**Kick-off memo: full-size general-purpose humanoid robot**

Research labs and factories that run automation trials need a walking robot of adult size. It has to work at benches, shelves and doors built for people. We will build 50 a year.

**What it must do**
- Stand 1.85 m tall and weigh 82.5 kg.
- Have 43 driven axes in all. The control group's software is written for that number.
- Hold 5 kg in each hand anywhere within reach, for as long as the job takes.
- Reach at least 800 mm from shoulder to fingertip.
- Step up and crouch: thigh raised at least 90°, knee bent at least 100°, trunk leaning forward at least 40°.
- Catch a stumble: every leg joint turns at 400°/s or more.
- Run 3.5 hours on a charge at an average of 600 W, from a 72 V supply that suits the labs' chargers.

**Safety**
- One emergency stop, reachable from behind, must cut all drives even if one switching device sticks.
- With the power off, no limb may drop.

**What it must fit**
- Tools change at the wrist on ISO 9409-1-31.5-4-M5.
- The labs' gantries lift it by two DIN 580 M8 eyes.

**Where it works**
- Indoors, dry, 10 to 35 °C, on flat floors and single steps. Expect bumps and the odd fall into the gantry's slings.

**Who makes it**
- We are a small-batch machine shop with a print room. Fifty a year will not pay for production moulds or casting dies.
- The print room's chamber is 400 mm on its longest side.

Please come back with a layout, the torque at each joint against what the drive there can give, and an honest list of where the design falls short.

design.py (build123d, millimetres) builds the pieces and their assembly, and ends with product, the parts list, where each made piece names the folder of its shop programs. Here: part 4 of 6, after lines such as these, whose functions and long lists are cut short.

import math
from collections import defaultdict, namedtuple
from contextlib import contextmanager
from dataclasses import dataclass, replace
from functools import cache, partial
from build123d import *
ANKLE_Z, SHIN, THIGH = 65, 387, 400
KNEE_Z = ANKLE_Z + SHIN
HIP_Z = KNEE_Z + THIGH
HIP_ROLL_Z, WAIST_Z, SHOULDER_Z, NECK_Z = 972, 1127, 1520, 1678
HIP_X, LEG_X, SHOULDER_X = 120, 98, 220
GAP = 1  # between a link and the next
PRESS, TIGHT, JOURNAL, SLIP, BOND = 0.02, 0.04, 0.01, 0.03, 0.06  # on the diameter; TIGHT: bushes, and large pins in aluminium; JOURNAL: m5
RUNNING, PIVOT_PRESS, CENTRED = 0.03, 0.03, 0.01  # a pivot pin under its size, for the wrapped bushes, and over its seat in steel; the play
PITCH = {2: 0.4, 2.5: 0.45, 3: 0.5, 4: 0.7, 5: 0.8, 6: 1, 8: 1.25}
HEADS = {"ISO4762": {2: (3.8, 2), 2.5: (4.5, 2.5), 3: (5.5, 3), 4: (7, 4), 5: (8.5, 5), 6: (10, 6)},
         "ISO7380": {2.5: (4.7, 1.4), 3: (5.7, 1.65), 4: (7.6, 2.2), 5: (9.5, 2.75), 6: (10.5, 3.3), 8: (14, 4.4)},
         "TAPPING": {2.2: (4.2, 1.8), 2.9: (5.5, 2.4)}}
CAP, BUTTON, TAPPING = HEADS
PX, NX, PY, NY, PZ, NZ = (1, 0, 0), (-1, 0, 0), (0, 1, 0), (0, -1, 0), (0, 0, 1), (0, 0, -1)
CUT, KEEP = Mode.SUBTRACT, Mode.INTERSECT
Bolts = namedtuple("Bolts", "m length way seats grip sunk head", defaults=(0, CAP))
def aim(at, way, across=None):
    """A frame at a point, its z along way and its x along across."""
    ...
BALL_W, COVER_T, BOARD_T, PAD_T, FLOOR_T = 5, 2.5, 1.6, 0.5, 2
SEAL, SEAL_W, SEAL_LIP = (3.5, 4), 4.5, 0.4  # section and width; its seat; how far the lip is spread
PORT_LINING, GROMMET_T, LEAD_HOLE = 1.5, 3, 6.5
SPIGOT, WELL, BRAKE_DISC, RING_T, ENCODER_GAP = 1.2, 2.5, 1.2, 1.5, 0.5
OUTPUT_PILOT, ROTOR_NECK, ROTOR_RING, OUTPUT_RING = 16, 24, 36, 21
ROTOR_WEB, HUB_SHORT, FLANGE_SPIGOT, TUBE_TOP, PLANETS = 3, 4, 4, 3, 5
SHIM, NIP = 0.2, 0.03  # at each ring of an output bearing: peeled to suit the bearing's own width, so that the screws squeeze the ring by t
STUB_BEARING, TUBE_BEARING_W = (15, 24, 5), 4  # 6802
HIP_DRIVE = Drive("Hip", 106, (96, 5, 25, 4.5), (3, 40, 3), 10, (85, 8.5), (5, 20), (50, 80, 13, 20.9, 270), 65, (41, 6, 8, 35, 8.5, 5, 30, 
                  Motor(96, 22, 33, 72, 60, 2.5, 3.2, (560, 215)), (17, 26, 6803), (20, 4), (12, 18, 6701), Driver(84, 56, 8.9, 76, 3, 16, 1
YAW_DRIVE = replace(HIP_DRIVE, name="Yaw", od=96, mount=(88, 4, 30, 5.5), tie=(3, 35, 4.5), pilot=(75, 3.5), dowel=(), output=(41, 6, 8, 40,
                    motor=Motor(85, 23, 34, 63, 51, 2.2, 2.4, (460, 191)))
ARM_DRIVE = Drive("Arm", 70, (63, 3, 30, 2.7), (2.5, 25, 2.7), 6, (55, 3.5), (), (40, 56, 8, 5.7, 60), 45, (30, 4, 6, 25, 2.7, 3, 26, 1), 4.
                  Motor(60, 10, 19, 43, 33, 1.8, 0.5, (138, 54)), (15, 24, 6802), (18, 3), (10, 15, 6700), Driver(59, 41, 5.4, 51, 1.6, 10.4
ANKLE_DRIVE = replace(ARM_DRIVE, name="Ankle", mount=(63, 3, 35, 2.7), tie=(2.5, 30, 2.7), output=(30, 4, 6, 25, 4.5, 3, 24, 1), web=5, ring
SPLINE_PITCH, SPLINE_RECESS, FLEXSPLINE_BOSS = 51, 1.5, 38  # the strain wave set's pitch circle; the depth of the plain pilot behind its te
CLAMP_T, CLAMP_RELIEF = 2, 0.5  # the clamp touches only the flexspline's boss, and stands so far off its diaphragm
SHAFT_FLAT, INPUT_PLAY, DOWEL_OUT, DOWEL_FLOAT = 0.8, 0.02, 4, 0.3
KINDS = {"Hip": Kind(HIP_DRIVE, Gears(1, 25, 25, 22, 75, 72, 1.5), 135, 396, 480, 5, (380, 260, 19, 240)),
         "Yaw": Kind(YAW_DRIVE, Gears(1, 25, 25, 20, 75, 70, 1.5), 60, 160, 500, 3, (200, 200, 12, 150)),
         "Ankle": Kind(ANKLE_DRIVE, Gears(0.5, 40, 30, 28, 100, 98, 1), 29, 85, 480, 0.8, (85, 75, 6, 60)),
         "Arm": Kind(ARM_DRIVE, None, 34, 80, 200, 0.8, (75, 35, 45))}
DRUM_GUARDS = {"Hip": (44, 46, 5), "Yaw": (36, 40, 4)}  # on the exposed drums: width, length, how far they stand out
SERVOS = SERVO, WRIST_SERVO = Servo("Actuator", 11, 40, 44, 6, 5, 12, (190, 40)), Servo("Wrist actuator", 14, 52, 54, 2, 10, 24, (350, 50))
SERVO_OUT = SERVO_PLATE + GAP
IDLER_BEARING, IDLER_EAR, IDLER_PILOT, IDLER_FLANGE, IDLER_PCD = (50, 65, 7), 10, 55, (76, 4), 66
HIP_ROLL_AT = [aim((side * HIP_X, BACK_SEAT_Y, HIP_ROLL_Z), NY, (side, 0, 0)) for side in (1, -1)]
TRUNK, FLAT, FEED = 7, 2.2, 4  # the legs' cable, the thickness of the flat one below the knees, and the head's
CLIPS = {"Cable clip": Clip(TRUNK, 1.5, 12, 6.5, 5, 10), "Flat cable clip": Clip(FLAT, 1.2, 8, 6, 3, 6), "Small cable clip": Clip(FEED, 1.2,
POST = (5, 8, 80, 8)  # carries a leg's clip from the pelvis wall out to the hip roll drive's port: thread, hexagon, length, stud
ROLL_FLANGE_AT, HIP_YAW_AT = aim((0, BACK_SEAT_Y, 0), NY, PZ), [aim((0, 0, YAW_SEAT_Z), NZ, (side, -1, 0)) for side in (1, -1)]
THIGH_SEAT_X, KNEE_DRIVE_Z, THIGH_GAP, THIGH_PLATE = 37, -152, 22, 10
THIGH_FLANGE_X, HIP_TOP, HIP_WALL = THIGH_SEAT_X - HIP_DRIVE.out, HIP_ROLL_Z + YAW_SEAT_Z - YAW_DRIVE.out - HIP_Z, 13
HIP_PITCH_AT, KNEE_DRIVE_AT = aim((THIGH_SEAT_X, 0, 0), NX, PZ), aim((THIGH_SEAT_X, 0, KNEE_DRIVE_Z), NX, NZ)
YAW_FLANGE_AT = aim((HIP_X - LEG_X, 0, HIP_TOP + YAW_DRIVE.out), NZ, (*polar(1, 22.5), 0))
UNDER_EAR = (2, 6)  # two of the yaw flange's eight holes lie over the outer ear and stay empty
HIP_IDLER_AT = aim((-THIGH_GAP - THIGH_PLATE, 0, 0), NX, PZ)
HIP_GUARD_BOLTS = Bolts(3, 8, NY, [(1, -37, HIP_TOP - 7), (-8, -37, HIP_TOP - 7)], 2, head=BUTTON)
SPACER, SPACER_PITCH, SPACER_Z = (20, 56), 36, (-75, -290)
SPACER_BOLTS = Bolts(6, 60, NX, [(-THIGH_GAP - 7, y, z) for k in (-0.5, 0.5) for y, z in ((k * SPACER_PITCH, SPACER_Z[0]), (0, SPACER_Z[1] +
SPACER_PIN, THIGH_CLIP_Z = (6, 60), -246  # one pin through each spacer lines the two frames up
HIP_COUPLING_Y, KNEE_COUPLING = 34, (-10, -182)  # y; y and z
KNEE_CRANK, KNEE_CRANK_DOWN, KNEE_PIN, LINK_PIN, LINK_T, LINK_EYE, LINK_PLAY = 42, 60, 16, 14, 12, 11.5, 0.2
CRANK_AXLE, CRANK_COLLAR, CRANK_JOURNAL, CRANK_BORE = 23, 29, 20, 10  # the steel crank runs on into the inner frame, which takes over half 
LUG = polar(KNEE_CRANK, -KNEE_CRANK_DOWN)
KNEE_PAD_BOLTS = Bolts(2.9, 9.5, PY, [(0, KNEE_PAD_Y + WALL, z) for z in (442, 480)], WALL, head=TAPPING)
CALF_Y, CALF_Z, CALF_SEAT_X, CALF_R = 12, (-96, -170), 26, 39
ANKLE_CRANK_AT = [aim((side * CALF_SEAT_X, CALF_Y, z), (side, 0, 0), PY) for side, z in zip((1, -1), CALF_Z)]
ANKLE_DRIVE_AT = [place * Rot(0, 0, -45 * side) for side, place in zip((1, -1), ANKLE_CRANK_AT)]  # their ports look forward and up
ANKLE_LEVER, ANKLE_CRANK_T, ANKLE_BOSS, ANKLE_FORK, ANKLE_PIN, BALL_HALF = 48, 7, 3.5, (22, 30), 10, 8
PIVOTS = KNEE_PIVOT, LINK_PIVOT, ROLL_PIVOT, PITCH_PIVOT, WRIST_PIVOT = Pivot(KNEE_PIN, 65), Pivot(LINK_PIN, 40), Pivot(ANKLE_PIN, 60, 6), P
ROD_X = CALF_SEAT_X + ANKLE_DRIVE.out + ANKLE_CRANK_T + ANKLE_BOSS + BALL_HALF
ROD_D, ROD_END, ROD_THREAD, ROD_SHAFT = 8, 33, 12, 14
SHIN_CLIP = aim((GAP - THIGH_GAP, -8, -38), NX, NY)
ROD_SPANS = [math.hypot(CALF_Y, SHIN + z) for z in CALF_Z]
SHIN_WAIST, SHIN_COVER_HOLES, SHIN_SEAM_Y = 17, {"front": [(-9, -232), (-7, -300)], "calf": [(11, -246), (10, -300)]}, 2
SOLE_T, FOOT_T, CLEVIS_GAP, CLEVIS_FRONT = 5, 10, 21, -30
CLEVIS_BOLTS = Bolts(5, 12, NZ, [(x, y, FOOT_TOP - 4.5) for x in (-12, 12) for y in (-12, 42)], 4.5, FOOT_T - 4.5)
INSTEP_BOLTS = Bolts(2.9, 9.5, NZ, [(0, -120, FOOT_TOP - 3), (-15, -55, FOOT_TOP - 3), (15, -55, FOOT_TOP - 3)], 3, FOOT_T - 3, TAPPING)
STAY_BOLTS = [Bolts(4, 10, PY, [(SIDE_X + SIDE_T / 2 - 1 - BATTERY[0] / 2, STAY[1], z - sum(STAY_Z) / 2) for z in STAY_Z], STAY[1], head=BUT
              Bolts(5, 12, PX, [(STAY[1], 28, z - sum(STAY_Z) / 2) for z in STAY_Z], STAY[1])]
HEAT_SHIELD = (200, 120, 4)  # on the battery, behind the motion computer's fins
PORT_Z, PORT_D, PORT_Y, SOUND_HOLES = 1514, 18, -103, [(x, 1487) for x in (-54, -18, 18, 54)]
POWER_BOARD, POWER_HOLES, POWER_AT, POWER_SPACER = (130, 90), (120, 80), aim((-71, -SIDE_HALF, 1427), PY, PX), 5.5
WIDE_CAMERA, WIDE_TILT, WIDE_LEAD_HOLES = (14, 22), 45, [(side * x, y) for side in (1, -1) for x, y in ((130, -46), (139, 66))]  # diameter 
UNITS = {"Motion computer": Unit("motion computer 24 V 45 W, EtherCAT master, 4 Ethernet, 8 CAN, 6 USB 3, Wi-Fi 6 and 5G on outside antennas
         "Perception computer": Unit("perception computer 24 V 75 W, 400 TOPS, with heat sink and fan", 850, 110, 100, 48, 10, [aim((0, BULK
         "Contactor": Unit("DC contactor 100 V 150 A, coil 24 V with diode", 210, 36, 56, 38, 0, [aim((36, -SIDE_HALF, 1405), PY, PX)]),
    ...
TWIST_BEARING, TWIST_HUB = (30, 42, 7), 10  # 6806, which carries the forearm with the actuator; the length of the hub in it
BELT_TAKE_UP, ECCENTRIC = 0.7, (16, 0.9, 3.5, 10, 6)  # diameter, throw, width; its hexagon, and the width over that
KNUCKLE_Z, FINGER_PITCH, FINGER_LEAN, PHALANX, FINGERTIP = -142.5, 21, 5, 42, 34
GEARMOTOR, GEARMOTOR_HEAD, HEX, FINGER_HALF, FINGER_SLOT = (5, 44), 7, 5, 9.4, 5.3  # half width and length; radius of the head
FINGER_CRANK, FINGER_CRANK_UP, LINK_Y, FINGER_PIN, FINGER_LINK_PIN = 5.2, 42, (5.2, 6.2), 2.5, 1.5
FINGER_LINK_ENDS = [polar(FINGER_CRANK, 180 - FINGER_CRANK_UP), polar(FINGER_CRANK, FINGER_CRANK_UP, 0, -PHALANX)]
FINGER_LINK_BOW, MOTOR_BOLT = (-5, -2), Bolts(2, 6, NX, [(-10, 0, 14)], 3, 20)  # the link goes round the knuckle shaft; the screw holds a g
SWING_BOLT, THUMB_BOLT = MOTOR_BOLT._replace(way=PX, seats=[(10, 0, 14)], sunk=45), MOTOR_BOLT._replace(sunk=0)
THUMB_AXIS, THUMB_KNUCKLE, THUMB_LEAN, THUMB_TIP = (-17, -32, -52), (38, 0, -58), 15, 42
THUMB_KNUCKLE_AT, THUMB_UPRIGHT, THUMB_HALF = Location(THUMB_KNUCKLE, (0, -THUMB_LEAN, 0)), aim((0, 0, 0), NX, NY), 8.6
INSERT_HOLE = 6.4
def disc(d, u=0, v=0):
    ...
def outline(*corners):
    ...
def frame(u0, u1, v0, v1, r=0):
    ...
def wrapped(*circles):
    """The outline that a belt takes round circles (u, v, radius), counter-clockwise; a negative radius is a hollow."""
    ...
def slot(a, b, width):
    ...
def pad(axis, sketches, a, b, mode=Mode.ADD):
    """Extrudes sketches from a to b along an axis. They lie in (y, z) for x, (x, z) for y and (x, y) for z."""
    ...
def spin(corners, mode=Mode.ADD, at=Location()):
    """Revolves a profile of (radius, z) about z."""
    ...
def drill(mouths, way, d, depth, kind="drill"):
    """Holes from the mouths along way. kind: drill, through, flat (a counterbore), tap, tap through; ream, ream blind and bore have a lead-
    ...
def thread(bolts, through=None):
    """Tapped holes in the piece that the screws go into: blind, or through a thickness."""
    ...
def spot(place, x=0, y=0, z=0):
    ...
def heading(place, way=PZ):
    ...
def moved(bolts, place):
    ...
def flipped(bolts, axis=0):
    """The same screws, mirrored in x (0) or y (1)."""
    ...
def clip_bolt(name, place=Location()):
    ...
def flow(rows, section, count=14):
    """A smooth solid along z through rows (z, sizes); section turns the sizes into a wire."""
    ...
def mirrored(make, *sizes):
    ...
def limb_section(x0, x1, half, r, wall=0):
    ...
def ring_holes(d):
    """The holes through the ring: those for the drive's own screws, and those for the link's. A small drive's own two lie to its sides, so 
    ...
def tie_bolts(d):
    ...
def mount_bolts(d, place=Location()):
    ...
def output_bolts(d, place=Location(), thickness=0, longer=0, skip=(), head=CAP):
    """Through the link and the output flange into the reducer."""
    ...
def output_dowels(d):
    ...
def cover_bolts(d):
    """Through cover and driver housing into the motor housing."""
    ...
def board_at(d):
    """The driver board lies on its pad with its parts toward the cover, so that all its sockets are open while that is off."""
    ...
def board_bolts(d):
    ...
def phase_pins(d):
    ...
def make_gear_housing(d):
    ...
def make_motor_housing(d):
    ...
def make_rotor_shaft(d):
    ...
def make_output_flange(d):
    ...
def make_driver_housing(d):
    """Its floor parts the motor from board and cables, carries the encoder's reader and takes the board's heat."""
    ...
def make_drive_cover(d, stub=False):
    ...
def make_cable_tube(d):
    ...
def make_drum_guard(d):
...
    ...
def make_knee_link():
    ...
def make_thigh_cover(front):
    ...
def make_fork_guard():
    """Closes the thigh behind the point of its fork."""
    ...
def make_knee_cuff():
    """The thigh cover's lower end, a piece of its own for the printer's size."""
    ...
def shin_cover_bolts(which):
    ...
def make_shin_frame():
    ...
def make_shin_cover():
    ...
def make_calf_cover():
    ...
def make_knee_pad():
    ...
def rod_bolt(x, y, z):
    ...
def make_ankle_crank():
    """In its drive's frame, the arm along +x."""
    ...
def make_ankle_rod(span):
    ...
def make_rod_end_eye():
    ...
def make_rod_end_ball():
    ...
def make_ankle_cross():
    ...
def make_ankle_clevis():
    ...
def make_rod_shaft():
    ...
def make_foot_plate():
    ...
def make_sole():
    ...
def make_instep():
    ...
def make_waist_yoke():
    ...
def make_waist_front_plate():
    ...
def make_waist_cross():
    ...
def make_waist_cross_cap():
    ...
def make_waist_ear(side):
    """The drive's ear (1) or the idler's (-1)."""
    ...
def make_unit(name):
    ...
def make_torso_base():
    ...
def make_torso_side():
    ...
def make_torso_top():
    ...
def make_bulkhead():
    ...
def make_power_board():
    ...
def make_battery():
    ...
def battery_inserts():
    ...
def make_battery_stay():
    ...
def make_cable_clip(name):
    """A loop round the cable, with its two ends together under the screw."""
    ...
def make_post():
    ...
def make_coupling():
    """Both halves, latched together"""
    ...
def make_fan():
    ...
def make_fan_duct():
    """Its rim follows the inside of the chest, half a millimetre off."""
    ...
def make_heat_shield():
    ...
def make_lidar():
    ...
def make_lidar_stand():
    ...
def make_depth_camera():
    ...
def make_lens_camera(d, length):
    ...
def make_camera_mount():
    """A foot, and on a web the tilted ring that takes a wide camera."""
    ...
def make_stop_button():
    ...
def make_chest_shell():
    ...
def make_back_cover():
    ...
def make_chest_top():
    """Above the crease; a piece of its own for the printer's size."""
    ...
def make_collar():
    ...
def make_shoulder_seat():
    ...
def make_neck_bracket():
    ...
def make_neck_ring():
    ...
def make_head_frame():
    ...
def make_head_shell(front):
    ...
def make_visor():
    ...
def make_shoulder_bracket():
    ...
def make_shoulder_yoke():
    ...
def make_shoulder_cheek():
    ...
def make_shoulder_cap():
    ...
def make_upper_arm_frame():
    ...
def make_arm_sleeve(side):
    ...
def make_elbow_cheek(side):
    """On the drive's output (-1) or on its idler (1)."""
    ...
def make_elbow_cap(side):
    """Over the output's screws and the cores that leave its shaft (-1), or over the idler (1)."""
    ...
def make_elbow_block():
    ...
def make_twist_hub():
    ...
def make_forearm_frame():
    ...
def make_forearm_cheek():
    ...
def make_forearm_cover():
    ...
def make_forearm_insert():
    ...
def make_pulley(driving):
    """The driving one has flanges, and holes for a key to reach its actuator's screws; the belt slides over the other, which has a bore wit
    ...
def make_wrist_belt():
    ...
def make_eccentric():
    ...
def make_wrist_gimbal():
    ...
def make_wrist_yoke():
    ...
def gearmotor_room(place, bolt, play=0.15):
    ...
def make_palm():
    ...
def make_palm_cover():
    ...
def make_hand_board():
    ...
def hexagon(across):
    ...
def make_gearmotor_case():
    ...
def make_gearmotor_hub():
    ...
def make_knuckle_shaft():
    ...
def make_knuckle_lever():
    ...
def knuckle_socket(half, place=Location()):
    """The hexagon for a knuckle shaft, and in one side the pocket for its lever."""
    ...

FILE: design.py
def make_proximal_phalanx():
    with BuildPart() as phalanx:
        pad("z", outline((-7.5, -FINGER_HALF, 2), (9.2, -FINGER_HALF, 4), (9.2, FINGER_HALF, 4), (-7.5, FINGER_HALF, 2)), -PHALANX - 8, 8)
        pad("y", outline((-7.5, 7.5, 7), (-7.5, -PHALANX - 7, 7), (9.2, -PHALANX - 7, 8), (9.2, 7.5, 8)), -10, 10, KEEP)
        pad("y", [frame(-10, 7.4, -60, 10), frame(0, 12, -1, 10), frame(0, 12, -60, 1 - PHALANX)], -FINGER_SLOT, LINK_Y[1] + 0.3, CUT)
        knuckle_socket(FINGER_HALF)
        drill([(0, -FINGER_HALF, -PHALANX)], PY, FINGER_PIN - 0.05, 2 * FINGER_HALF)
    return phalanx.part


def fingertip(start, end):
    """A tip that curls a little toward the palm."""
    rows = [(end, -7, -1, 3.5, 2.6), (end + 3, -9, 2, 6.5, 4.5), (end + 12, -9, 5.5, 8.2, 5.5), (start, -7.5, 8, 9, 5)]
    return flow(rows, limb_section, 8)


def pad_edge(end, play=0):
    return slot((0, end + 9), (0, end + 18), 9 + 2 * play)


def make_distal_phalanx():
    end = -PHALANX - FINGERTIP
    with BuildPart() as phalanx:
        add(fingertip(-PHALANX - 10.5, end))
        pad("y", wrapped((0, -PHALANX, 7), (-4, -PHALANX - 12, 2), (5, -PHALANX - 12, 2)), -GEARMOTOR[0], GEARMOTOR[0])
        pad("x", pad_edge(end, 0.1), -12, -7.5, CUT)
        drill([(0, -GEARMOTOR[0], -PHALANX)], PY, FINGER_PIN + 0.3, 2 * GEARMOTOR[0])
        drill([(FINGER_LINK_ENDS[1][0], -GEARMOTOR[0], FINGER_LINK_ENDS[1][1])], PY, FINGER_LINK_PIN - 0.05, 2 * GEARMOTOR[0])
    return phalanx.part


def make_tactile_pad():
    with BuildPart() as sensor:
        pad("x", pad_edge(0), -9.6, -7.5)
    return sensor.part


def make_finger_link():
    with BuildPart() as link:
        pad("y", [wrapped((*FINGER_LINK_BOW, 1.6), (*end, r)) for end, r in zip(FINGER_LINK_ENDS, (1.5, 1.1))], *LINK_Y)
        pad("y", [disc(3.6, *p) for p in FINGER_LINK_ENDS], *LINK_Y)
        pad("y", [disc(FINGER_LINK_PIN + 0.2, *p) for p in FINGER_LINK_ENDS], *LINK_Y, CUT)
    return link.part


def make_thumb_base():
    """About the swing axis, reaching out along +x."""
    with BuildPart() as base:
        add(Solid.extrude(Plane.XY.offset(9.5) * frame(-10, 10, -10, 10, 4), (0, 0, 62)).moved(THUMB_KNUCKLE_AT))
        pad("z", frame(-20, 60, -20, 20), THUMB_HALF, 30, CUT)
        pad("z", wrapped((0, 0, 7), (20, -6, 2), (20, 6, 2)), -THUMB_HALF, THUMB_HALF)
        pad("z", frame(-12, 12, -12, 12), -FINGER_SLOT, FINGER_SLOT, CUT)
        knuckle_socket(THUMB_HALF, THUMB_UPRIGHT)
        gearmotor_room(THUMB_KNUCKLE_AT, THUMB_BOLT)
        add(Solid.make_cylinder(2.5, 20, Plane((0, 0, 42), z_dir=(-1, 0, 0.4))).moved(THUMB_KNUCKLE_AT), mode=CUT)  # cable
    return base.part


def make_thumb_tip():
    with BuildPart() as tip:
        add(fingertip(-9, -THUMB_TIP))
        pad("y", wrapped((0, 0, 7), (-4, -11, 2), (5, -11, 2)), -THUMB_HALF, THUMB_HALF)
        pad("y", frame(-12, 12, -8.5, 12), -FINGER_SLOT, FINGER_SLOT, CUT)
        knuckle_socket(THUMB_HALF)
        pad("x", pad_edge(-THUMB_TIP, 0.1), -12, -7.5, CUT)
    return tip.part


# ======== Standard parts ========
def make_screw(head, m, length):
    d, h = HEADS[head][m]
    top = [(d / 2, h * 0.9), (d / 2 - h * 0.1, h)] if head == CAP else [(d / 2, h * 0.15), (d * 0.4, h * 0.65), (d * 0.22, h)]
    tip = (0.1 * m, 0.8 * m) if head == TAPPING else (0.38 * m, 0.12 * m)
    with BuildPart() as screw:
        spin([(0, -length), (tip[0], -length), (m / 2, tip[1] - length), (m / 2, 0), (d / 2, 0), *top, (0, h)])
        pad("z", hexagon(m * (0.8 if head == CAP else 0.62)), h * 0.45, h, CUT)
    return screw.part


def pin_profile(d, length):
    c = d / 10
    return [(0, 0), (d / 2 - c, 0), (d / 2, c), (d / 2, length - c), (d / 2 - c, length), (0, length)]


def make_pin(d, length):
    with BuildPart() as pin:
        spin(pin_profile(d, length))
    return pin.part


def make_pivot(size):
    """Ground under its size: it runs in wrapped bushes, which close to their nominal bore when they are pressed in."""
    with BuildPart() as pin:
        spin(pin_profile(size.d - RUNNING, size.length))
        if size.puller:
            thread(Bolts(size.puller, size.puller, PZ, [(0, 0, size.length)], 0))
    return pin.part


def make_bush(bore, length, flange=0):
    """The flange lies above z = 0."""
    r, outer = bore / 2 + 0.02, (bore + TIGHT) / 2 + 1
    with BuildPart() as bush:
        spin([(r, -length), (outer, -length), *([(outer, 0), (flange / 2, 0), (flange / 2, 0.95), (r, 0.95)] if flange else [(outer, 0), (r, 0)])])
    return bush.part


def make_bearing_ring(bore, outside, width, inner):
    race, quarter = bore / 2 + (outside - bore) * 0.16, width / 4
    with BuildPart() as ring:
        if inner:
            spin([(bore / 2, 0), (race, 0), (race, quarter), (race - 0.5, quarter), (race - 0.5, 3 * quarter), (race, 3 * quarter), (race, width), (bore / 2, width)])
        else:
            edge, tip = outside / 2 - (outside - bore) * 0.17, race - 0.48
            spin([(edge, 0), (outside / 2, 0), (outside / 2, width), (edge, width), (edge, width - 0.4), (race + 0.05, width - 0.4), (race + 0.05, 3 * quarter - 0.02), (tip, 3 * quarter - 0.02),
                  (tip, quarter + 0.02), (race + 0.05, quarter + 0.02), (race + 0.05, 0.4), (edge, 0.4)])
    return ring.part


def make_nut(bore, across, height):
    with BuildPart() as nut:
        pad("z", hexagon(across), 0, height)
        pad("z", disc(bore), 0, height, CUT)
    return nut.part


# ======== The list of pieces ========
PIECES, MAKERS = {}, {}
ALLOY, PLAIN_ALLOY, STEEL, NYLON = "aluminium 7075-T6", "aluminium 6061-T6", "alloy steel 42CrMo4", "PA12"
BLACK, SILVER, DARK, GREY, BRIGHT = "black anodised", "#c6c8cb paint", "#1d1d1f paint", "#66686a paint", "aluminium"


def made(name, make, material=ALLOY, finish=BLACK, **more):
    MAKERS[name], PIECES[name] = make, {"folder": name.lower().replace(" ", "_"), "material": material, "finish": finish, **more}


def bought(name, make, what, material=None, finish=None, grams=None, **more):
    entry = {"bought": what, "material": material, "finish": finish, "grams": grams, **more}
    MAKERS[name], PIECES[name] = make, {k: v for k, v in entry.items() if v is not None}
    return name


def tapped(m, mouths, way, depth):
    return [{"male": False, "d": m, "pitch": PITCH[m], "from": list(p), "to": list(Vector(p) + Vector(way) * depth)} for p in mouths]


def bearing(name, what, size, grams=(None, None)):
    for ring, inner, weight in zip(("inner", "outer"), (True, False), grams):
        bought(f"{name} {ring} ring", partial(make_bearing_ring, *size, inner), what, "bearing steel", "bright steel", weight)

def list_drives():
    for d in (HIP_DRIVE, YAW_DRIVE, ARM_DRIVE):
        n, m = d.name, d.motor
        for part, make in (("gear housing", make_gear_housing), ("motor housing", make_motor_housing), ("driver housing", make_driver_housing), ("drive cover", make_drive_cover)):
            made(f"{n} {part}", partial(make, d))
        made(f"{n} rotor shaft", partial(make_rotor_shaft, d), finish=BRIGHT)
        motor = f"frameless torque motor {m.od} x {m.stack}, bore {m.bore}, {m.torque} N m, wound for 72 V, with thermistor, key and plug-in phase pins"
        bought(f"{n} motor stator", partial(make_stator, d), motor, "laminated silicon steel and copper", "copper", m.grams[0])
        bought(f"{n} motor rotor", partial(make_ring, m.bore, m.gap - 1.2, d.stack_back - 2, d.stack_front + 2), motor, "steel ring with neodymium magnets", "nickel", m.grams[1])
        brake = f"spring-applied brake {KINDS[n].brake} N m, slim, hollow, 72 V 9 W"
        bought(f"{n} brake coil", partial(make_brake_coil, d), brake, "steel", "blackened steel", round(m.gap ** 2 / 42))
        bought(f"{n} brake disc", partial(make_ring, m.bore, m.gap - 2, d.stack_front + 2, d.stack_front + 2 + BRAKE_DISC), brake, "steel", "grey steel", round(m.gap / 7))
        made(f"{n} output flange", partial(make_output_flange, d))
    for d, grommet in ((HIP_DRIVE, "Port grommet"), (ARM_DRIVE, "Small port grommet")):
        n, (bore, outside, width, rating, grams) = d.name, d.bearing
        made(f"{n} driver board", partial(make_driver_board, d), "FR4", "green")
        bought(f"{n} thermal pad", partial(make_thermal_pad, d), f"insulating thermal pad {d.board.d} x 0.5, 3 W/mK", "silicone", "grey rubber")
        bought(f"{n} phase socket", partial(make_phase_socket, d), f"gold-plated bottom-entry pin socket {d.board.pin}, {60 if d.large else 20} A peak", "brass", "brass")
        bought(grommet, partial(make_port_grommet, d), f"edge grommet {d.board.port} x {d.board.bay + PORT_LINING:g}", "rubber EPDM", "black rubber")
        bought(f"{n} output seal", partial(make_seal, d.face, d.face + 2 * SEAL[0], SEAL[1], d.pilot[1]), f"shaft seal {d.face} x {d.face + 2 * SEAL[0]:g} x {SEAL[1]}, NBR", "rubber NBR", "black rubber", 4)
        lip = (d.rotor_seal[0], d.ball[1], d.rotor_seal[1])
        bought(f"{n} rotor seal", partial(make_seal, *lip, 0), "shaft seal {} x {} x {}, NBR, single lip without a spring".format(*lip), "rubber NBR", "black rubber", 1)
        for ring, size in shim_sizes(d).items():
            bought(f"{n} {ring} shim", partial(make_ring, *size, -SHIM, 0), f"laminated shim ring {size[0]:g} x {size[1]:g}, leaves of 0.025, peeled to about {SHIM}", "stainless steel 304", "stainless steel")
        # The encoder reads two printed copper patterns by eddy currents, each at a frequency of its own: it has no magnets, and the motor's field doesn't reach it
        encoder = f"inductive dual absolute encoder {ROTOR_RING}, hollow {d.tube}, 17 bit for rotor and output, 12 V 1 W, SPI"
        bought(f"{n} encoder reader", partial(make_ring, d.tube + 2 + BOND, ROTOR_RING, 0, RING_T), encoder, "FR4", "green", 3)
        bought(f"{n} output encoder ring", partial(make_ring, d.tube + BOND, OUTPUT_RING, 0, RING_T), f"inductive encoder target {d.tube} x {OUTPUT_RING}", "FR4", "green", 1)
        bearing(f"{n} output bearing", f"crossed roller bearing {bore} x {outside} x {width}, {rating} kN", d.bearing[:3], (round(0.4 * grams), round(0.6 * grams)))
        bearing(f"Bearing {d.ball[2]}", f"sealed ball bearing {d.ball[2]}-2RS, {d.ball[0]} x {d.ball[1]} x {BALL_W}", (*d.ball[:2], BALL_W), (3, 5) if d.large else (3, 4))
        bearing(f"Bearing {d.tube_ball[2]}", f"sealed ball bearing {d.tube_ball[2]}-2RS, {d.tube} x {d.tube_ball[1]} x {TUBE_BEARING_W}", (*d.tube_ball[:2], TUBE_BEARING_W))
    made("Arm idler cover", partial(make_drive_cover, ARM_DRIVE, True))
    made("Bearing spacer", make_bearing_spacer, finish=BRIGHT)
    made("Bearing clamp", make_bearing_clamp, STEEL, "blackened steel")
    bought("Rotor encoder ring", partial(make_ring, ROTOR_NECK, ROTOR_RING, 0, RING_T), f"inductive encoder target {ROTOR_NECK} x {ROTOR_RING}", "FR4", "green", 2)
    for n, (d, gears, rated, peak, _, _, grams) in KINDS.items():
        made(f"{n} cable tube", partial(make_cable_tube, d), PLAIN_ALLOY, BRIGHT)
        bought(f"{n} cable liner", partial(make_ring, d.tube - 3, d.tube - 2 - BOND, d.rings, d.out + 4), f"polyamide tube {d.tube - 2} x 0.5, cut to length", NYLON, "white plastic")
        if gears:
            what = (f"planetary reducer, Wolfrom, module {gears.module}, sun {gears.sun}, {PLANETS} planets {gears.planet}/{gears.step}, rings {gears.ring} and {gears.output}, "
                    f"case-hardened, {ratio_of(gears):g} to 1, {peak} N m peak")
            parts = (partial(make_output_ring, d, gears), partial(make_reducer_input, d, gears.module * gears.sun, gear_rows(d, gears)[1]), partial(make_planet_carrier, d, gears))
        else:
            what = "strain wave reducer, short cup component set 20, hollow shaft, 100 to 1, 34 N m mean, 95 N m momentary"
            parts = (make_flexspline, partial(make_reducer_input, d, SPLINE_PITCH - 2, d.gears_back + 4.6))
        threads = [tapped(d.mount[1], [(*p, d.ring_front) for p in ring_holes(d)[1]], NZ, ring_thread(d)) if d.large else None,
                   tapped(d.output[1], output_seats(d, d.bearing_back - (0 if gears else CLAMP_T)), NZ, d.web), None, None]
        for k, (name, make) in enumerate(zip(reducer_parts(n), (partial(make_reducer_ring, d, gears), *parts))):
            bought(name, make, what, "alloy steel", "bright steel" if k else "blackened steel", grams[k], threads=threads[k])
    for n in DRUM_GUARDS:
        printed(f"{n} drum guard", partial(make_drum_guard, KINDS[n].drive), DARK)
    for servo in SERVOS:
        what = f"strain wave actuator {servo.d}, size {servo.size}, 100 to 1, {servo.rated} N m rated, {servo.peak} N m peak, 24 V, with absolute encoder, brake and driver"
        bought(f"{servo.name} case", partial(make_servo_case, servo), what, "aluminium", BLACK, servo.grams[0], threads=tapped(2.5, [(p.X, p.Y, 0) for p in servo_mount().seats], NZ, 6))
        bought(f"{servo.name} output", make_servo_output, what, "steel", "blackened steel", servo.grams[1], threads=tapped(3, [(p.X, p.Y, SERVO_OUT) for p in servo_output().seats], NZ, 6.5))
    made("Idler hub", make_idler_hub)
    bearing("Idler bearing", "thin section bearing 50 x 65 x 7, radial, 6.1 kN", IDLER_BEARING, (20, 32))


def reducer_parts(kind):
    return ("Circular spline", "Flexspline", "Wave generator") if kind == "Arm" else [f"{kind} {part}" for part in ("ring gear", "output ring gear", "sun gear", "planet carrier")]


def printed(name, make, finish=SILVER):
    made(name, make, NYLON, finish)


def printed_pair(name, make, finish=SILVER):
    printed(f"Left {name}", make, finish)
    printed(f"Right {name}", partial(mirrored, make), finish)


def list_legs():
    for name, make in (("Pelvis wall", make_pelvis_wall), ("Pelvis deck", make_pelvis_deck), ("Hip roll bracket", make_hip_roll_bracket), ("Hip bracket", make_hip_bracket),
                       ("Outer thigh frame", make_outer_thigh_frame), ("Inner thigh frame", make_inner_thigh_frame), ("Thigh spacer", make_thigh_spacer),
                       ("Knee link", make_knee_link), ("Ankle crank", make_ankle_crank), ("Ankle clevis", make_ankle_clevis)):
        made(name, make)
    for name, hand in (("Left", 1), ("Right", -1)):
        made(f"{name} knee crank", partial(make_knee_crank, hand), STEEL, "blackened steel")
    for size in PIVOTS:
        made(pivot(size), partial(make_pivot, size), STEEL, "bright steel")
    made("Shin frame", make_shin_frame, finish="anodised aluminium")
    made("Foot plate", make_foot_plate)
    made("Sole", make_sole, "rubber", "black rubber")
    made("Ankle cross", make_ankle_cross, STEEL, "blackened steel")
    made("Rod shaft", make_rod_shaft, STEEL, "blackened steel")
    for name, span in zip(("Long", "Short"), ROD_SPANS):
        made(f"{name} ankle rod", partial(make_ankle_rod, span), "steel C45", "blackened steel")
    rod_end = "female rod end M8, bore 8, high misalignment 30 degrees, 12 kN"
    bought("Rod end eye", make_rod_end_eye, rod_end, "steel", "blackened steel", 24, threads=tapped(ROD_D, [(0, 0, ROD_END)], NZ, ROD_THREAD + 2))
    bought("Rod end ball", make_rod_end_ball, rod_end, "bearing steel", "bright steel", 24)
    bought("Jam nut", partial(make_nut, 8, 13, 4), "ISO4035 M8", finish="blackened steel")
    bought("Cable clip", partial(make_cable_clip, "Cable clip"), f"rubber-lined steel cable clamp for a cable {TRUNK} thick, band 12, one hole 5.2", "steel", "black rubber", 5)
    for name, cable in (("Flat cable clip", "flat cable"), ("Small cable clip", "cable")):
        bought(name, partial(make_cable_clip, name), f"cable clip for a {cable} {CLIPS[name].d} thick, one hole 3.2", "PA6", "black plastic", 1)
    m, across, length, stud = POST
    bought("Clip post", make_post, f"hexagon post M{m} x {length}, {across} across, male and female", "steel", "blackened steel", 34,
           threads=[*tapped(m, [(0, 0, length)], NZ, 2 * m), {"male": True, "d": m, "pitch": PITCH[m], "from": [0, 0, 0], "to": [0, 0, -stud]}])
    bought("Cable coupling", make_coupling, "keyed, latching wire-to-wire coupling, 100 V, crimp contacts 2 x 40 A and 2 for CAN, on an adhesive base", "PA6", "black plastic", 14)
    printed("Pelvis cover", make_pelvis_cover, DARK)
    printed_pair("hip guard", make_hip_guard, DARK)
    printed_pair("fork guard", make_fork_guard, DARK)
    printed_pair("front thigh cover", partial(make_thigh_cover, 1))
    printed_pair("rear thigh cover", partial(make_thigh_cover, -1))
    printed_pair("knee cuff", make_knee_cuff)
    printed("Shin cover", make_shin_cover)
    printed("Calf cover", make_calf_cover)
    printed("Knee pad", make_knee_pad, DARK)
    printed("Instep", make_instep, GREY)


def list_trunk():
    for name, make in (("Waist yoke", make_waist_yoke), ("Waist front plate", make_waist_front_plate), ("Waist cross", make_waist_cross), ("Waist cross cap", make_waist_cross_cap),
                       ("Waist drive ear", partial(make_waist_ear, 1)), ("Waist idler ear", partial(make_waist_ear, -1))):
        made(name, make)
    for name, make in (("Torso base", make_torso_base), ("Torso side", make_torso_side), ("Torso top", make_torso_top)):
        made(name, make, PLAIN_ALLOY)
    made("Battery stay", make_battery_stay, PLAIN_ALLOY)
    made("Neck bracket", make_neck_bracket)
    made("Head frame", make_head_frame)
    made("Bulkhead", make_bulkhead, "aluminium 5052-H32")
    made("Power board", make_power_board, "FR4", "green")
    for name, make in (("Chest shell", make_chest_shell), ("Back cover", make_back_cover), ("Chest top", make_chest_top), ("Neck ring", make_neck_ring),
                       ("Face rim", partial(make_head_shell, 1)), ("Head shell", partial(make_head_shell, -1))):
        printed(name, make)
    for name, make in (("Collar", make_collar), ("Shoulder seat", make_shoulder_seat), ("Lidar stand", make_lidar_stand), ("Camera mount", make_camera_mount)):
        printed(name, make, DARK)
    made("Visor window", make_visor, "PC", "#0a0c0c plastic")
    for name, unit in UNITS.items():
        bought(name, partial(make_unit, name), unit.what, "aluminium", "dark grey paint", unit.grams)
    bought("Battery", make_battery, "lithium battery 19S 72 V 30 Ah 2160 Wh in an aluminium case, with protection board, thermistors, 60 A fuse, key switch, charging socket and keyed plug", "aluminium",
           "dark blue paint", 11500, threads=[t for mouths, way in battery_inserts() for t in tapped(STAY_BOLTS[1].m, mouths, way, 10)])
    bought("Fan", make_fan, "fan 50 x 15, 24 V 2 W, 30 m3/h in free air", "PBT", "black plastic", 28)
    printed_pair("fan duct", make_fan_duct, DARK)
    bought("Heat shield", make_heat_shield, "self-adhesive insulating mat {} x {} x {}, faced with aluminium foil".format(*HEAT_SHIELD), "foam", "aluminium", 12)
    bought("Lidar", make_lidar, "dome lidar 360 degrees, 24 V 7 W, Ethernet", "PC", "#0a0c0c plastic", 300)
    bought("Depth camera", make_depth_camera, "depth camera 640 x 400, 30 frames a second, USB 3, 5 V 2 W", "aluminium", "black paint", 60)
    bought("Wide camera", partial(make_lens_camera, *WIDE_CAMERA), "wide-angle camera 14, USB, 5 V 1 W", "aluminium", "black paint", 10)
    bought("Chest camera", partial(make_lens_camera, PORT_D, 20), "camera 18, USB, 5 V 1 W", "aluminium", "black paint", 12)
    bought("Stop button", make_stop_button, "emergency stop button with a short body, M16 x 1, two opening contacts 24 V 3 A", "PA6", "red plastic", 20,
           threads=[{"male": True, "d": 16, "pitch": 1, "from": [0, 0, 0], "to": [0, 0, -30]}])
    bought("Stop button nut", partial(make_nut, 16, 20, 4), "panel nut M16 x 1", "PA6", "black plastic", 1, threads=[{"male": False, "d": 16, "pitch": 1, "from": [0, 0, 0], "to": [0, 0, 4]}])
    bought("Board spacer", partial(make_ring, 3.2, 6, 0, POWER_SPACER), f"spacer sleeve 3.2 x 6 x {POWER_SPACER}", "PA6", "white plastic", 0.2)


def list_arms():
    for name, make in (("Shoulder bracket", make_shoulder_bracket), ("Shoulder yoke", make_shoulder_yoke), ("Shoulder cheek", make_shoulder_cheek), ("Upper arm frame", make_upper_arm_frame),
                       ("Elbow drive cheek", partial(make_elbow_cheek, -1)), ("Elbow idler cheek", partial(make_elbow_cheek, 1)), ("Elbow block", make_elbow_block),
                       ("Forearm frame", make_forearm_frame), ("Forearm cheek", make_forearm_cheek), ("Wrist gimbal", make_wrist_gimbal), ("Wrist yoke", make_wrist_yoke)):
        made(name, make)
    for name, make in (("Shoulder cap", make_shoulder_cap), ("Drive side sleeve", partial(make_arm_sleeve, -1)), ("Idler side sleeve", partial(make_arm_sleeve, 1)), ("Forearm cover", make_forearm_cover),
                       ("Proximal finger phalanx", make_proximal_phalanx), ("Distal finger phalanx", make_distal_phalanx), ("Thumb base", make_thumb_base), ("Thumb tip", make_thumb_tip)):
        printed(name, make)
    for name, make in (("Forearm insert", make_forearm_insert), ("Elbow drive cap", partial(make_elbow_cap, -1)), ("Elbow idler cap", partial(make_elbow_cap, 1))):
        printed(name, make, DARK)
    printed_pair("palm", make_palm)
    printed_pair("palm cover", make_palm_cover)
    made("Finger link", make_finger_link, "stainless steel 304", "stainless steel")
    made("Twist hub", make_twist_hub)
    bearing("Bearing 6806", "sealed ball bearing 6806-2RS, 30 x 42 x 7", TWIST_BEARING, (10, 16))
    made("Knuckle lever", make_knuckle_lever, "stainless steel 304", "stainless steel")
    made("Knuckle shaft", make_knuckle_shaft, "stainless steel 303", "stainless steel")
    bought("Wrist motor pulley", partial(make_pulley, True), "timing pulley 5MGT, 28 teeth, 9 mm belt, flanged, eight holes", "aluminium", BRIGHT, 34)
    bought("Wrist pulley", partial(make_pulley, False), "timing pulley 5MGT, 28 teeth, 9 mm belt, bore 12 with a flat", "aluminium", BRIGHT, 36)
    bought("Wrist belt", make_wrist_belt, "timing belt 5MGT with carbon cords, 5 mm pitch, 9 wide, endless, 430 long", "rubber PU", "black rubber", 14)
    bought("Belt eccentric", make_eccentric, f"eccentric adjusting washer {ECCENTRIC[0]}, throw {ECCENTRIC[1]}, hexagon {ECCENTRIC[3]}, for M4", "steel", "blackened steel", 6)
    # A coreless motor of 1.6 mN m (3.7 at stall), planets 36 to 1 and a worm 30 to 1 on a hardened wheel of module 0.35; 30 % of the torque arrives
    gearmotor = "micro worm gear motor 10 x 14, 12 V, 1080 to 1, 1.2 N m peak, self-locking, hexagon hub, with encoder"
    bought("Finger motor case", make_gearmotor_case, gearmotor, "steel", "dark grey paint", 19,
           threads=tapped(MOTOR_BOLT.m, [(-GEARMOTOR_HEAD, 0, MOTOR_BOLT.seats[0][2])], PX, 2 * GEARMOTOR_HEAD))
    bought("Finger motor hub", make_gearmotor_hub, gearmotor, "steel", "bright steel", 4)
    bought("Tactile pad", make_tactile_pad, "tactile sensor array 9 x 18 in a polyurethane skin", "TPU", "light grey rubber", 1)
    bought("Hand controller", make_hand_board, "six-axis DC motor controller with tactile inputs, 24 V, CAN", "FR4", "green", 12)
    bought("Palm insert", partial(make_ring, 5, INSERT_HOLE + PRESS, -9.5, 0), "knurled brass heat-set insert M5 x 9.5", "brass", "brass", 1, threads=tapped(5, [(0, 0, 0)], NZ, 9.5))


def screw(bolts):
    size = f"{bolts.m}x{bolts.length:g}" if bolts.head == TAPPING else f"M{bolts.m}x{bolts.length:g}"
    name = {CAP: "Cap screw", BUTTON: "Button screw", TAPPING: "Tapping screw"}[bolts.head]
    return bought(f"{name} {size}", partial(make_screw, bolts.head, bolts.m, bolts.length), f"{bolts.head} {size}", finish="blackened steel")


def pin(d, length):
    kinds = ((f"hinge pin {d} x {length}, knurled at one end", "stainless steel 303", "stainless steel"), (f"ISO2338 {d}x{length}",),
             (f"hardened dowel pin ISO 8734 {d} x {length}", "bearing steel", "bright steel"))
    return bought(f"Pin {d}x{length}", partial(make_pin, d, length), *kinds[(d >= 3) + (d >= 5)])


def pivot(size):
    return f"Pin {size.d}x{size.length}"


def cable_bush(hole, length=3):
    return bought(f"Cable bush {hole:.0f}x{length}", partial(make_cable_bush, hole, length), f"press-in cable bush for a hole of {hole:.0f}, {length} long", "PA6", "black plastic")


def bush(bore, length, flange=0):
    what = f"{'flanged ' * bool(flange)}composite bush {bore} x {bore + 2} x {length + bool(flange)}"
    return bought(f"Bush {bore}x{length + bool(flange)}", partial(make_bush, bore, length, flange), what, "steel lined with bronze and PTFE", "bronze")


# ======== Putting it together ========
# Cap screws are class 12.9, button screws 10.9. Screws in metal go in with medium thread locker, and the faces round each gear room with liquid sealant; neither stands among the joins
PLACES, BODIES, STEPS = defaultdict(list), defaultdict(list), [[]]
JOINS, JOINTS, LOOPS, COUPLES, DRIVES, TOOLS = [], [], [], [], [], []
LINKS = {}  # the frame in which each body's pieces are drawn


def listed(vector):
    return [round(v, 4) for v in vector]


def copy_of(name, body, place):
    PLACES[name].append(place)
    BODIES[body].append(f"{name}-{len(PLACES[name])}")
    return BODIES[body][-1]


def step(copies, way=None, travel=80, then=None):
    """The way out: along way, and then perhaps a second move."""
    moves = {"path": [listed(way * travel), list(then)]} if then else {"from": listed(way), "travel": travel} if way else {}
    STEPS[-1].append({"put": copies} | moves)
    return copies


def put(name, body, place, way=None, travel=80, then=None, **joins):
    """One piece in one step; way is in its own frame."""
    piece, = step([copy_of(name, body, place)], way and heading(place, way), travel, then)
    JOINS.extend([piece, other, how] for how, other in joins.items())
    return piece


def tighten(bolts, body, place=Location(), between=0):
    """between: screws between the legs come from the front, and go in from so far out."""
    bolts = moved(bolts, place)
    across = bolts.way.cross(Vector(0.6, 0.64, 0.48))
    return step([copy_of(screw(bolts), body, aim(p, bolts.way, across)) for p in bolts.seats], bolts.way, between or bolts.length + max(min(bolts.sunk, 12), 2), between and (0, -150, 0))


def put_dowels(dowels, body, plate, place=Location()):
    dowels = moved(dowels, place)
    across = dowels.way.cross(Vector(0.6, 0.64, 0.48))
    pins = [copy_of(pin(dowels.d, dowels.length), body, aim(p - dowels.way * dowels.length, dowels.way, across)) for p in dowels.seats]
    JOINS.extend([one, plate, "press"] for one in step(pins, dowels.way, dowels.length + 2))


@contextmanager
def aside(name, way=None, travel=150, then=None):
    """What is put inside is built as a group, which then comes from that way."""
    STEPS.append([])
    yield
    steps = STEPS.pop()
    STEPS[-1].append({"group": name, "steps": steps})
    step(["@" + name], way, travel, then)


def put_bearing(name, inner_body, outer_body, place, way, seat, travel=40):
    rings = step([copy_of(f"{name} inner ring", inner_body, place), copy_of(f"{name} outer ring", outer_body, place)], heading(place, way), travel)
    JOINS.append([rings[1], seat, "press"])
    return rings[0]


def hinge(name, on, moves, at, axis, limits=None, **more):
    JOINTS.append({"name": name, "type": "hinge", "on": on, "moves": moves, "at": listed(at), "axis": listed(axis)} | ({"range": list(limits)} if limits else {}) | more)


def driven(joint, by, rated, peak, speed, brake=True):
    DRIVES.append({"joint": joint, "by": list(by), "rated": min(rated, peak), "peak": peak, "speed": speed, "brake": brake})


def put_drive(joint, kind, case, output, place, turned=None, stub=False, peak=None, speed=None, geared=None, travel=150):
    """Builds a drive and screws it to its link. turned: the frame of its output, if that stands at another angle; geared: the joint on its axis, if a linkage follows."""
    k, d, rotor, cage, turned = KINDS[kind], KINDS[kind].drive, f"{joint} rotor", f"{joint} planets", turned or place
    own = ARM_DRIVE if d is ANKLE_DRIVE else d  # whose housings and motor it has
    like = HIP_DRIVE if d.large else ARM_DRIVE  # whose bearings, seal and board
    n, size, axis, rear, board = own.name, like.name, heading(place), place * Pos(0, 0, d.ring_back - own.ring_back), place * board_at(d)
    with aside(f"{joint} drive", -axis, travel):
        housing = put(f"{n} motor housing", case, rear)
        races = [put_bearing(f"Bearing {d.ball[2]}", rotor, case, place * Pos(0, 0, z), way, housing) for z, way in ((d.ball_front - BALL_W, PZ), (d.stack_back + HUB_SHORT, NZ))]
        put(f"{size} rotor seal", case, place * Pos(0, 0, d.ring_back + SPIGOT), PZ, 10, press=housing)
        put(f"{n} brake coil", case, rear, NZ, glue=housing)
        stator = put(f"{n} motor stator", case, rear, NZ, glue=housing)
        with aside(rotor, -axis, 90):
            shaft = put(f"{n} rotor shaft", rotor, rear)
            magnets = put(f"{n} motor rotor", rotor, rear, PZ, glue=shaft)
            put(f"{n} brake disc", rotor, rear, PZ, glue=shaft)
            put("Rotor encoder ring", rotor, place * Pos(0, 0, d.rings), NZ, 10, glue=shaft)
        gears = step([copy_of(name, body, at) for name, body, at in zip(reducer_parts(kind), (case, output, rotor, cage), (place, turned, place, place))], axis, 40)
        JOINS.extend([*([shaft, race, "press"] for race in races), [shaft, gears[2], "glue"]])
        with aside(f"{joint} output", axis, 100):
            nose = put(f"{n} gear housing", case, place)
            race = put_bearing(f"{size} output bearing", output, case, place * Pos(0, 0, d.bearing_back), NZ, nose)
            put(f"{size} inner shim", output, turned * Pos(0, 0, d.bearing_front + SHIM), PZ, 10)
            flange = put(f"{n} output flange", output, turned, PZ, 30, press=race)
            put(f"{size} output seal", case, place * Pos(0, 0, d.pilot[1] - like.pilot[1]), PZ, 15, press=nose)
            pins = [copy_of(pin(*d.output[5:7]), output, turned * Pos(x, y, d.out + DOWEL_OUT - d.output[6])) for x, y in output_dowels(d)]
            JOINS.extend([one, flange, "press"] for one in step(pins, -axis, 35))
            if d.dowel:
                put(pin(*d.dowel), case, place * Pos(d.mount[0] / 2, 0, DOWEL_OUT - d.dowel[1]), PZ, 25, press=nose)
            tube = put(f"{kind} cable tube", output, turned, NZ, 25, glue=flange)
            put(f"{kind} cable liner", output, turned, PZ, 110, glue=tube)
            put(f"{size} outer shim", case, place * Pos(0, 0, d.bearing_back), NZ)
            if kind == "Arm":
                put("Bearing spacer", case, place, NZ)
                put("Bearing clamp", output, turned, NZ)
        tighten(tie_bolts(d), case, place)
        JOINS.append([put_bearing(f"Bearing {d.tube_ball[2]}", output, rotor, place * Pos(0, 0, d.rings + RING_T + 0.5), NZ, shaft, 15), tube, "press"])
        put(f"{size} output encoder ring", output, turned * Pos(0, 0, d.rings), NZ, 15, glue=tube)
        with aside(f"{joint} driver", -axis, 25):
            cup = put(f"{n} driver housing", case, rear)
            put(f"{size} encoder reader", case, place * Pos(0, 0, d.back), PZ, 10, glue=cup)
            put(f"{size} thermal pad", case, board, PZ, 20)
            with aside(f"{joint} board", -axis, 20):
                card = put(f"{size} driver board", case, board)
                JOINS.extend([one, card, "solder"] for one in step([copy_of(f"{size} phase socket", case, board * Pos(x, y, 0)) for x, y in phase_pins(d)], -axis, 5))
            tighten(board_bolts(d), case, board)
            put(cable_bush(d.tube - 1, 5), case, board * Pos(0, 0, BOARD_T), PZ, 10, press=cup)
            put("Port grommet" if d.large else "Small port grommet", case, place * Pos(-d.motor.od / 2, 0, d.rim), NZ, 12, glue=cup)
        cover = put("Arm idler cover" if stub else f"{n} drive cover", case, rear, NZ, 20)
        tighten(cover_bolts(d), case, place)
    tighten(mount_bolts(d), case, place)
    hinge(rotor, case, rotor, place.position, axis)
    leader, ratio, mate = geared or joint, ratio_of(k.gears), gears[1]
    if k.gears:  # the sun turns the planets' cage, and they turn the output ring
        first = 1 + k.gears.ring / k.gears.sun
        hinge(cage, case, cage, place.position, axis)
        COUPLES.append({"follows": cage, "drive": leader, "ratio": round(ratio / first, 4), "between": [gears[3], mate], "unit": True})
        leader, ratio, mate = cage, first, gears[3]
    COUPLES.append({"follows": rotor, "drive": leader, "ratio": round(ratio, 4), "between": [gears[2], mate], "unit": True})
    driven(joint, (stator, magnets), k.rated, peak or k.peak, speed or k.speed)
    PORTS[joint] = Port(d, case, output, place, housing)
    return cover


def put_drum_guard(joint):
    """On the side that looks forward."""
    d, case, _, place, housing = PORTS[joint]
    put(f"{d.name} drum guard", case, aim(place.position, heading(place), NY), PX, 20, glue=housing)


def put_servo(joint, case, output, place, servo=SERVO, peak=None, way=NZ, travel=70):
    parts = step([copy_of(f"{servo.name} case", case, place), copy_of(f"{servo.name} output", output, place)], heading(place, way), travel)
    tighten(servo_mount(), case, place)
    driven(joint, parts, servo.rated, peak or servo.peak, 240)
    return parts


def put_clip(name, body, place):
    put(name, body, place, PZ, 10)
    tighten(clip_bolt(name), body, place)


def put_idler(race, body, place, count=4):
    put("Idler hub", body, place, PZ, 30, press=race)
    tighten(idler_bolts(count=count), body, place)


def put_idler_bearing(inner_body, body, place, seat):
    return put_bearing("Idler bearing", inner_body, body, place * Pos(0, 0, -IDLER_EAR - GAP - IDLER_BEARING[2]), PZ, seat, 20)


Port = namedtuple("Port", "drive case output place housing")
PORTS = {}
SIDES, FINGERS = {"left": 1, "right": -1}, ("index", "middle", "ring", "little")

def put_shin(side, at):
    """Foot, ankle and shin, the same on both sides; at is the knee."""
    shin, cross, foot, ankle = f"{side} shin", f"{side} ankle", f"{side} foot", at * Pos(0, 0, -SHIN)
    bone = put("Shin frame", shin, at)
    put_clip("Flat cable clip", shin, at * SHIN_CLIP)
    for which, place, flange, way in zip(("upper", "lower"), ANKLE_DRIVE_AT, ANKLE_CRANK_AT, (1, -1)):
        crank, turned = f"{side} {which} ankle crank", at * flange
        put_drive(crank, "Ankle", shin, crank, at * place, turned)
        hinge(crank, shin, crank, turned.position, heading(turned), (-55, 55))
        put("Ankle crank", crank, turned, PZ, 20)
        tighten(output_bolts(ANKLE_DRIVE), crank, turned)
        put(bush(ANKLE_PIN, 8, 18), shin, ankle * aim((way * ANKLE_FORK[0], 0, 0), (-way, 0, 0)), PZ, 12, press=bone)
    with aside(foot, Vector(NZ), 90):
        plate = put("Foot plate", foot, ankle)
        clevis = put("Ankle clevis", foot, ankle, PZ, 20)
        tighten(CLEVIS_BOLTS, foot, ankle)
        put("Rod shaft", foot, ankle * aim((0, ANKLE_LEVER, 0), PX), PZ, press=clevis)
        for way in (1, -1):
            put(bush(ANKLE_PIN, 8, 18), foot, ankle * aim((0, way * CLEVIS_GAP, 0), (0, -way, 0)), PZ, 12, press=clevis)
        block = put("Ankle cross", cross, ankle, PZ, 40)
        put(pivot(ROLL_PIVOT), cross, ankle * aim((0, CLEVIS_FRONT + 59, 0), NY), PZ, 70, press=block)
        put("Instep", foot, ankle, PZ, 30)
        tighten(INSTEP_BOLTS, foot, ankle)
        put("Sole", foot, ankle * Pos(0, 0, -ANKLE_Z), NZ, 10, glue=plate)
    hinge(f"{side} ankle pitch", shin, cross, ankle.position, PX, (-30, 30))
    hinge(f"{side} ankle roll", cross, foot, ankle.position, PY, (-25, 25))
    for which, name, z, span, way in zip(("upper", "lower"), ("Long", "Short"), CALF_Z, ROD_SPANS, (1, -1)):
        put(pivot(PITCH_PIVOT), cross, ankle * aim((way * (ANKLE_FORK[1] - PITCH_PIVOT.length), 0, 0), (way, 0, 0)), PZ, 30, press=block)
        crank, rod = f"{side} {which} ankle crank", f"{side} {which} ankle rod"
        top, bottom = spot(at, way * ROD_X, CALF_Y + ANKLE_LEVER, z), spot(ankle, way * ROD_X, ANKLE_LEVER)
        with aside(rod, Vector(way, 0, 0), 30):
            put(f"{name} ankle rod", rod, aim((top + bottom) / 2, top - bottom, PX))
            for here, there, body in ((top, bottom, crank), (bottom, top, foot)):
                end = aim(here, there - here, PX)
                put("Jam nut", rod, end * Pos(0, 0, ROD_END), NZ, 25)
                step([copy_of("Rod end eye", rod, end), copy_of("Rod end ball", body, Location(here))], heading(end, NZ), 20)
        tighten(rod_bolt(*(top - at.position)), crank, at)
        tighten(rod_bolt(*(bottom - at.position)), foot, at)
        JOINTS.append({"name": rod, "type": "ball", "on": crank, "moves": rod, "at": listed(top), "axis": listed((bottom - top).normalized())})
        LOOPS.append({"between": [rod, foot], "at": listed(bottom), "axis": list(PX), "type": "ball"})
    return bone


def thigh_clip(side):
    s = SIDES[side]
    return aim((s * (LEG_X - THIGH_GAP), 0, HIP_Z + THIGH_CLIP_Z), (s, 0, 0), NY)


def leg_couplings(side):
    """Inside the hip bracket's wall, between the leads of yaw and pitch; and on the inner thigh frame, after the knee's."""
    s = SIDES[side]
    return (aim((s * (LEG_X + THIGH_FLANGE_X - HIP_WALL), HIP_COUPLING_Y, HIP_Z), (-s, 0, 0), (0, -s, 0)),
            aim((s * (LEG_X - THIGH_GAP - THIGH_PLATE), KNEE_COUPLING[0], HIP_Z + KNEE_COUPLING[1]), (-s, 0, 0), (0, 0, s)))


def put_leg(side):
    s, floor = SIDES[side], Location()
    roll, hip, thigh, crank, link, shin = (f"{side} {part}" for part in ("hip", "hip bracket", "thigh", "knee crank", "knee link", "shin"))
    centre, turn = Pos(s * HIP_X, 0, HIP_ROLL_Z), Rot(0, 0, 90 - 90 * s)
    at, knee = Pos(s * LEG_X, 0, HIP_Z) * turn, Pos(s * LEG_X, 0, KNEE_Z)
    handed = (lambda bolts: bolts) if s > 0 else flipped
    LINKS.update({roll: centre, hip: at, thigh: Pos(s * LEG_X, 0, HIP_Z), shin: knee})
    put_drive(f"{side} hip roll", "Hip", "pelvis", roll, HIP_ROLL_AT[s < 0], centre * ROLL_FLANGE_AT, peak=320, speed=450)
    hinge(f"{side} hip roll", "pelvis", roll, centre.position, NY, sorted((-10 * s, 25 * s)))  # beyond 4 inward the other leg must give way
    put("Hip roll bracket", roll, centre, NY, 130)
    tighten(output_bolts(HIP_DRIVE), roll, centre * ROLL_FLANGE_AT)
    put_drive(f"{side} hip yaw", "Yaw", roll, hip, centre * HIP_YAW_AT[s < 0], at * YAW_FLANGE_AT)
    hinge(f"{side} hip yaw", roll, hip, centre.position, NZ, (-30, 30))
    put_drum_guard(f"{side} hip yaw")
    bracket = put("Hip bracket", hip, at, NZ, 30)
    tighten(output_bolts(YAW_DRIVE, skip=UNDER_EAR), hip, at * YAW_FLANGE_AT)
    crank_at = Pos(s * LEG_X, 0, HIP_Z + KNEE_DRIVE_Z) * Rot(-KNEE_CRANK_DOWN, 0, 0) * Rot(0, 90 - 90 * s, 0)
    crank_flange, elbow = crank_at * aim((THIGH_SEAT_X, 0, 0), NX, NY), spot(crank_at, y=KNEE_CRANK)
    with aside(thigh, heading(at, PX), 60):
        outer = put("Outer thigh frame", thigh, at)
        put(bush(KNEE_PIN, THIGH_PLATE, 24), thigh, at * aim((THIGH_GAP, 0, -THIGH), NX), PZ, 20, press=outer)
        put_drive(f"{side} hip pitch", "Hip", thigh, hip, at * HIP_PITCH_AT)
        put_drive(f"{side} knee", "Hip", thigh, crank, at * KNEE_DRIVE_AT, crank_flange, geared=crank)
    tighten(output_bolts(HIP_DRIVE), hip, at * HIP_PITCH_AT, 80)
    put("Cable coupling", hip, leg_couplings(side)[0], PZ, 3, (0, 60, 0), glue=bracket)
    race = put_idler_bearing(thigh, hip, at * HIP_IDLER_AT, bracket)
    with aside(shin, heading(at, NX), 60):
        bone = put_shin(side, knee)
        put(pivot(KNEE_PIVOT), shin, knee * aim((-KNEE_PIVOT.length / 2, 0, 0), PX), PZ, 70, press=bone)
        with aside(link, Vector(PZ), 70):
            bar = put("Knee link", link, knee * Pos(0, *LUG))
            for z in (0, THIGH + KNEE_DRIVE_Z):
                put(bush(LINK_PIN, LINK_T), link, knee * aim((LINK_T / 2, LUG[0], LUG[1] + z), PX), PZ, 20, press=bar)
        put(pivot(LINK_PIVOT), shin, knee * aim((-LINK_PIVOT.length / 2, *LUG), PX), PZ, 50, press=bone)
        arm = put(f"{side.title()} knee crank", crank, crank_at, (0, 0, s), 40)
        put(pivot(LINK_PIVOT), crank, crank_at * aim((-15, KNEE_CRANK, 0), PX), PZ, 50, press=arm)
    tighten(output_bolts(HIP_DRIVE), crank, crank_flange, 100)
    put(cable_bush(CRANK_BORE), crank, at * aim((-THIGH_GAP - THIGH_PLATE, 0, KNEE_DRIVE_Z), NX), PZ, 10, press=arm)
    for z, angle in zip(SPACER_Z, (0, 90)):
        put(pin(*SPACER_PIN), thigh, at * aim((-SPACER_PIN[1] / 2, 0, z), PX), NZ, 15, press=outer)
        put("Thigh spacer", thigh, at * Pos(0, 0, z) * Rot(angle, 0, 0), NX, 55)
    with aside(f"{side} inner thigh", heading(at, NX), 25):
        inner = put("Inner thigh frame", thigh, at)
        put(bush(KNEE_PIN, THIGH_PLATE, 24), thigh, at * aim((-THIGH_GAP, 0, -THIGH), PX), PZ, 20, press=inner)
        put(bush(CRANK_JOURNAL, THIGH_PLATE), thigh, at * aim((-THIGH_GAP, 0, KNEE_DRIVE_Z), PX), PZ, 20, press=inner)
        put_clip("Flat cable clip", thigh, thigh_clip(side))
        put("Cable coupling", thigh, leg_couplings(side)[1], PZ, 10, glue=inner)
    tighten(SPACER_BOLTS, thigh, at)
    put_idler(race, thigh, at * HIP_IDLER_AT)
    hinge(f"{side} hip pitch", hip, thigh, at.position, heading(at, PX), sorted((-105 * s, 45 * s)))
    hinge(f"{side} knee", thigh, shin, knee.position, PX, (0, 120))
    hinge(crank, thigh, crank, crank_at.position, heading(at, NX))
    hinge(link, crank, link, elbow, PX)
    LOOPS.append({"between": [link, shin], "at": listed(spot(knee, 0, *LUG)), "axis": list(PX)})
    put(f"{side.title()} hip guard", hip, LINKS[thigh], NY, 40)
    tighten(handed(HIP_GUARD_BOLTS), hip, LINKS[thigh])
    with aside(f"{side} front thigh cover", Vector(NY), 131):
        put(f"{side.title()} fork guard", thigh, floor, PY, 20, glue=put(f"{side.title()} front thigh cover", thigh, floor))
    for bolts in cover_screws(1)[0]:
        tighten(handed(bolts), thigh, LINKS[thigh], 40 * (bolts.way[0] < 0))
    for name, front, which in (("rear thigh cover", -1, 0), ("knee cuff", 1, 1)):
        put(f"{side.title()} {name}", thigh, floor, (0, -front, 0), 51, (0, -80 * front, -30 * (front < 0)))
        for bolts in cover_screws(front)[which]:
            tighten(handed(bolts), thigh, LINKS[thigh], 40 * (bolts.way[0] < 0))
    put_drum_guard(f"{side} knee")
    with aside(f"{side} shin cover", Vector(NY), 100):
        put("Shin cover", shin, Pos(s * LEG_X, 0, 0))
        put("Knee pad", shin, Pos(s * LEG_X, 0, 0), NY, 20)
        tighten(KNEE_PAD_BOLTS, shin, Pos(s * LEG_X, 0, 0))
    put("Calf cover", shin, Pos(s * LEG_X, 0, 0), PY, 90)
    for which in SHIN_COVER_HOLES:
        for bolts in shin_cover_bolts(which):
            tighten(bolts, shin, knee, 40 * (bolts.way[0] * s < 0))
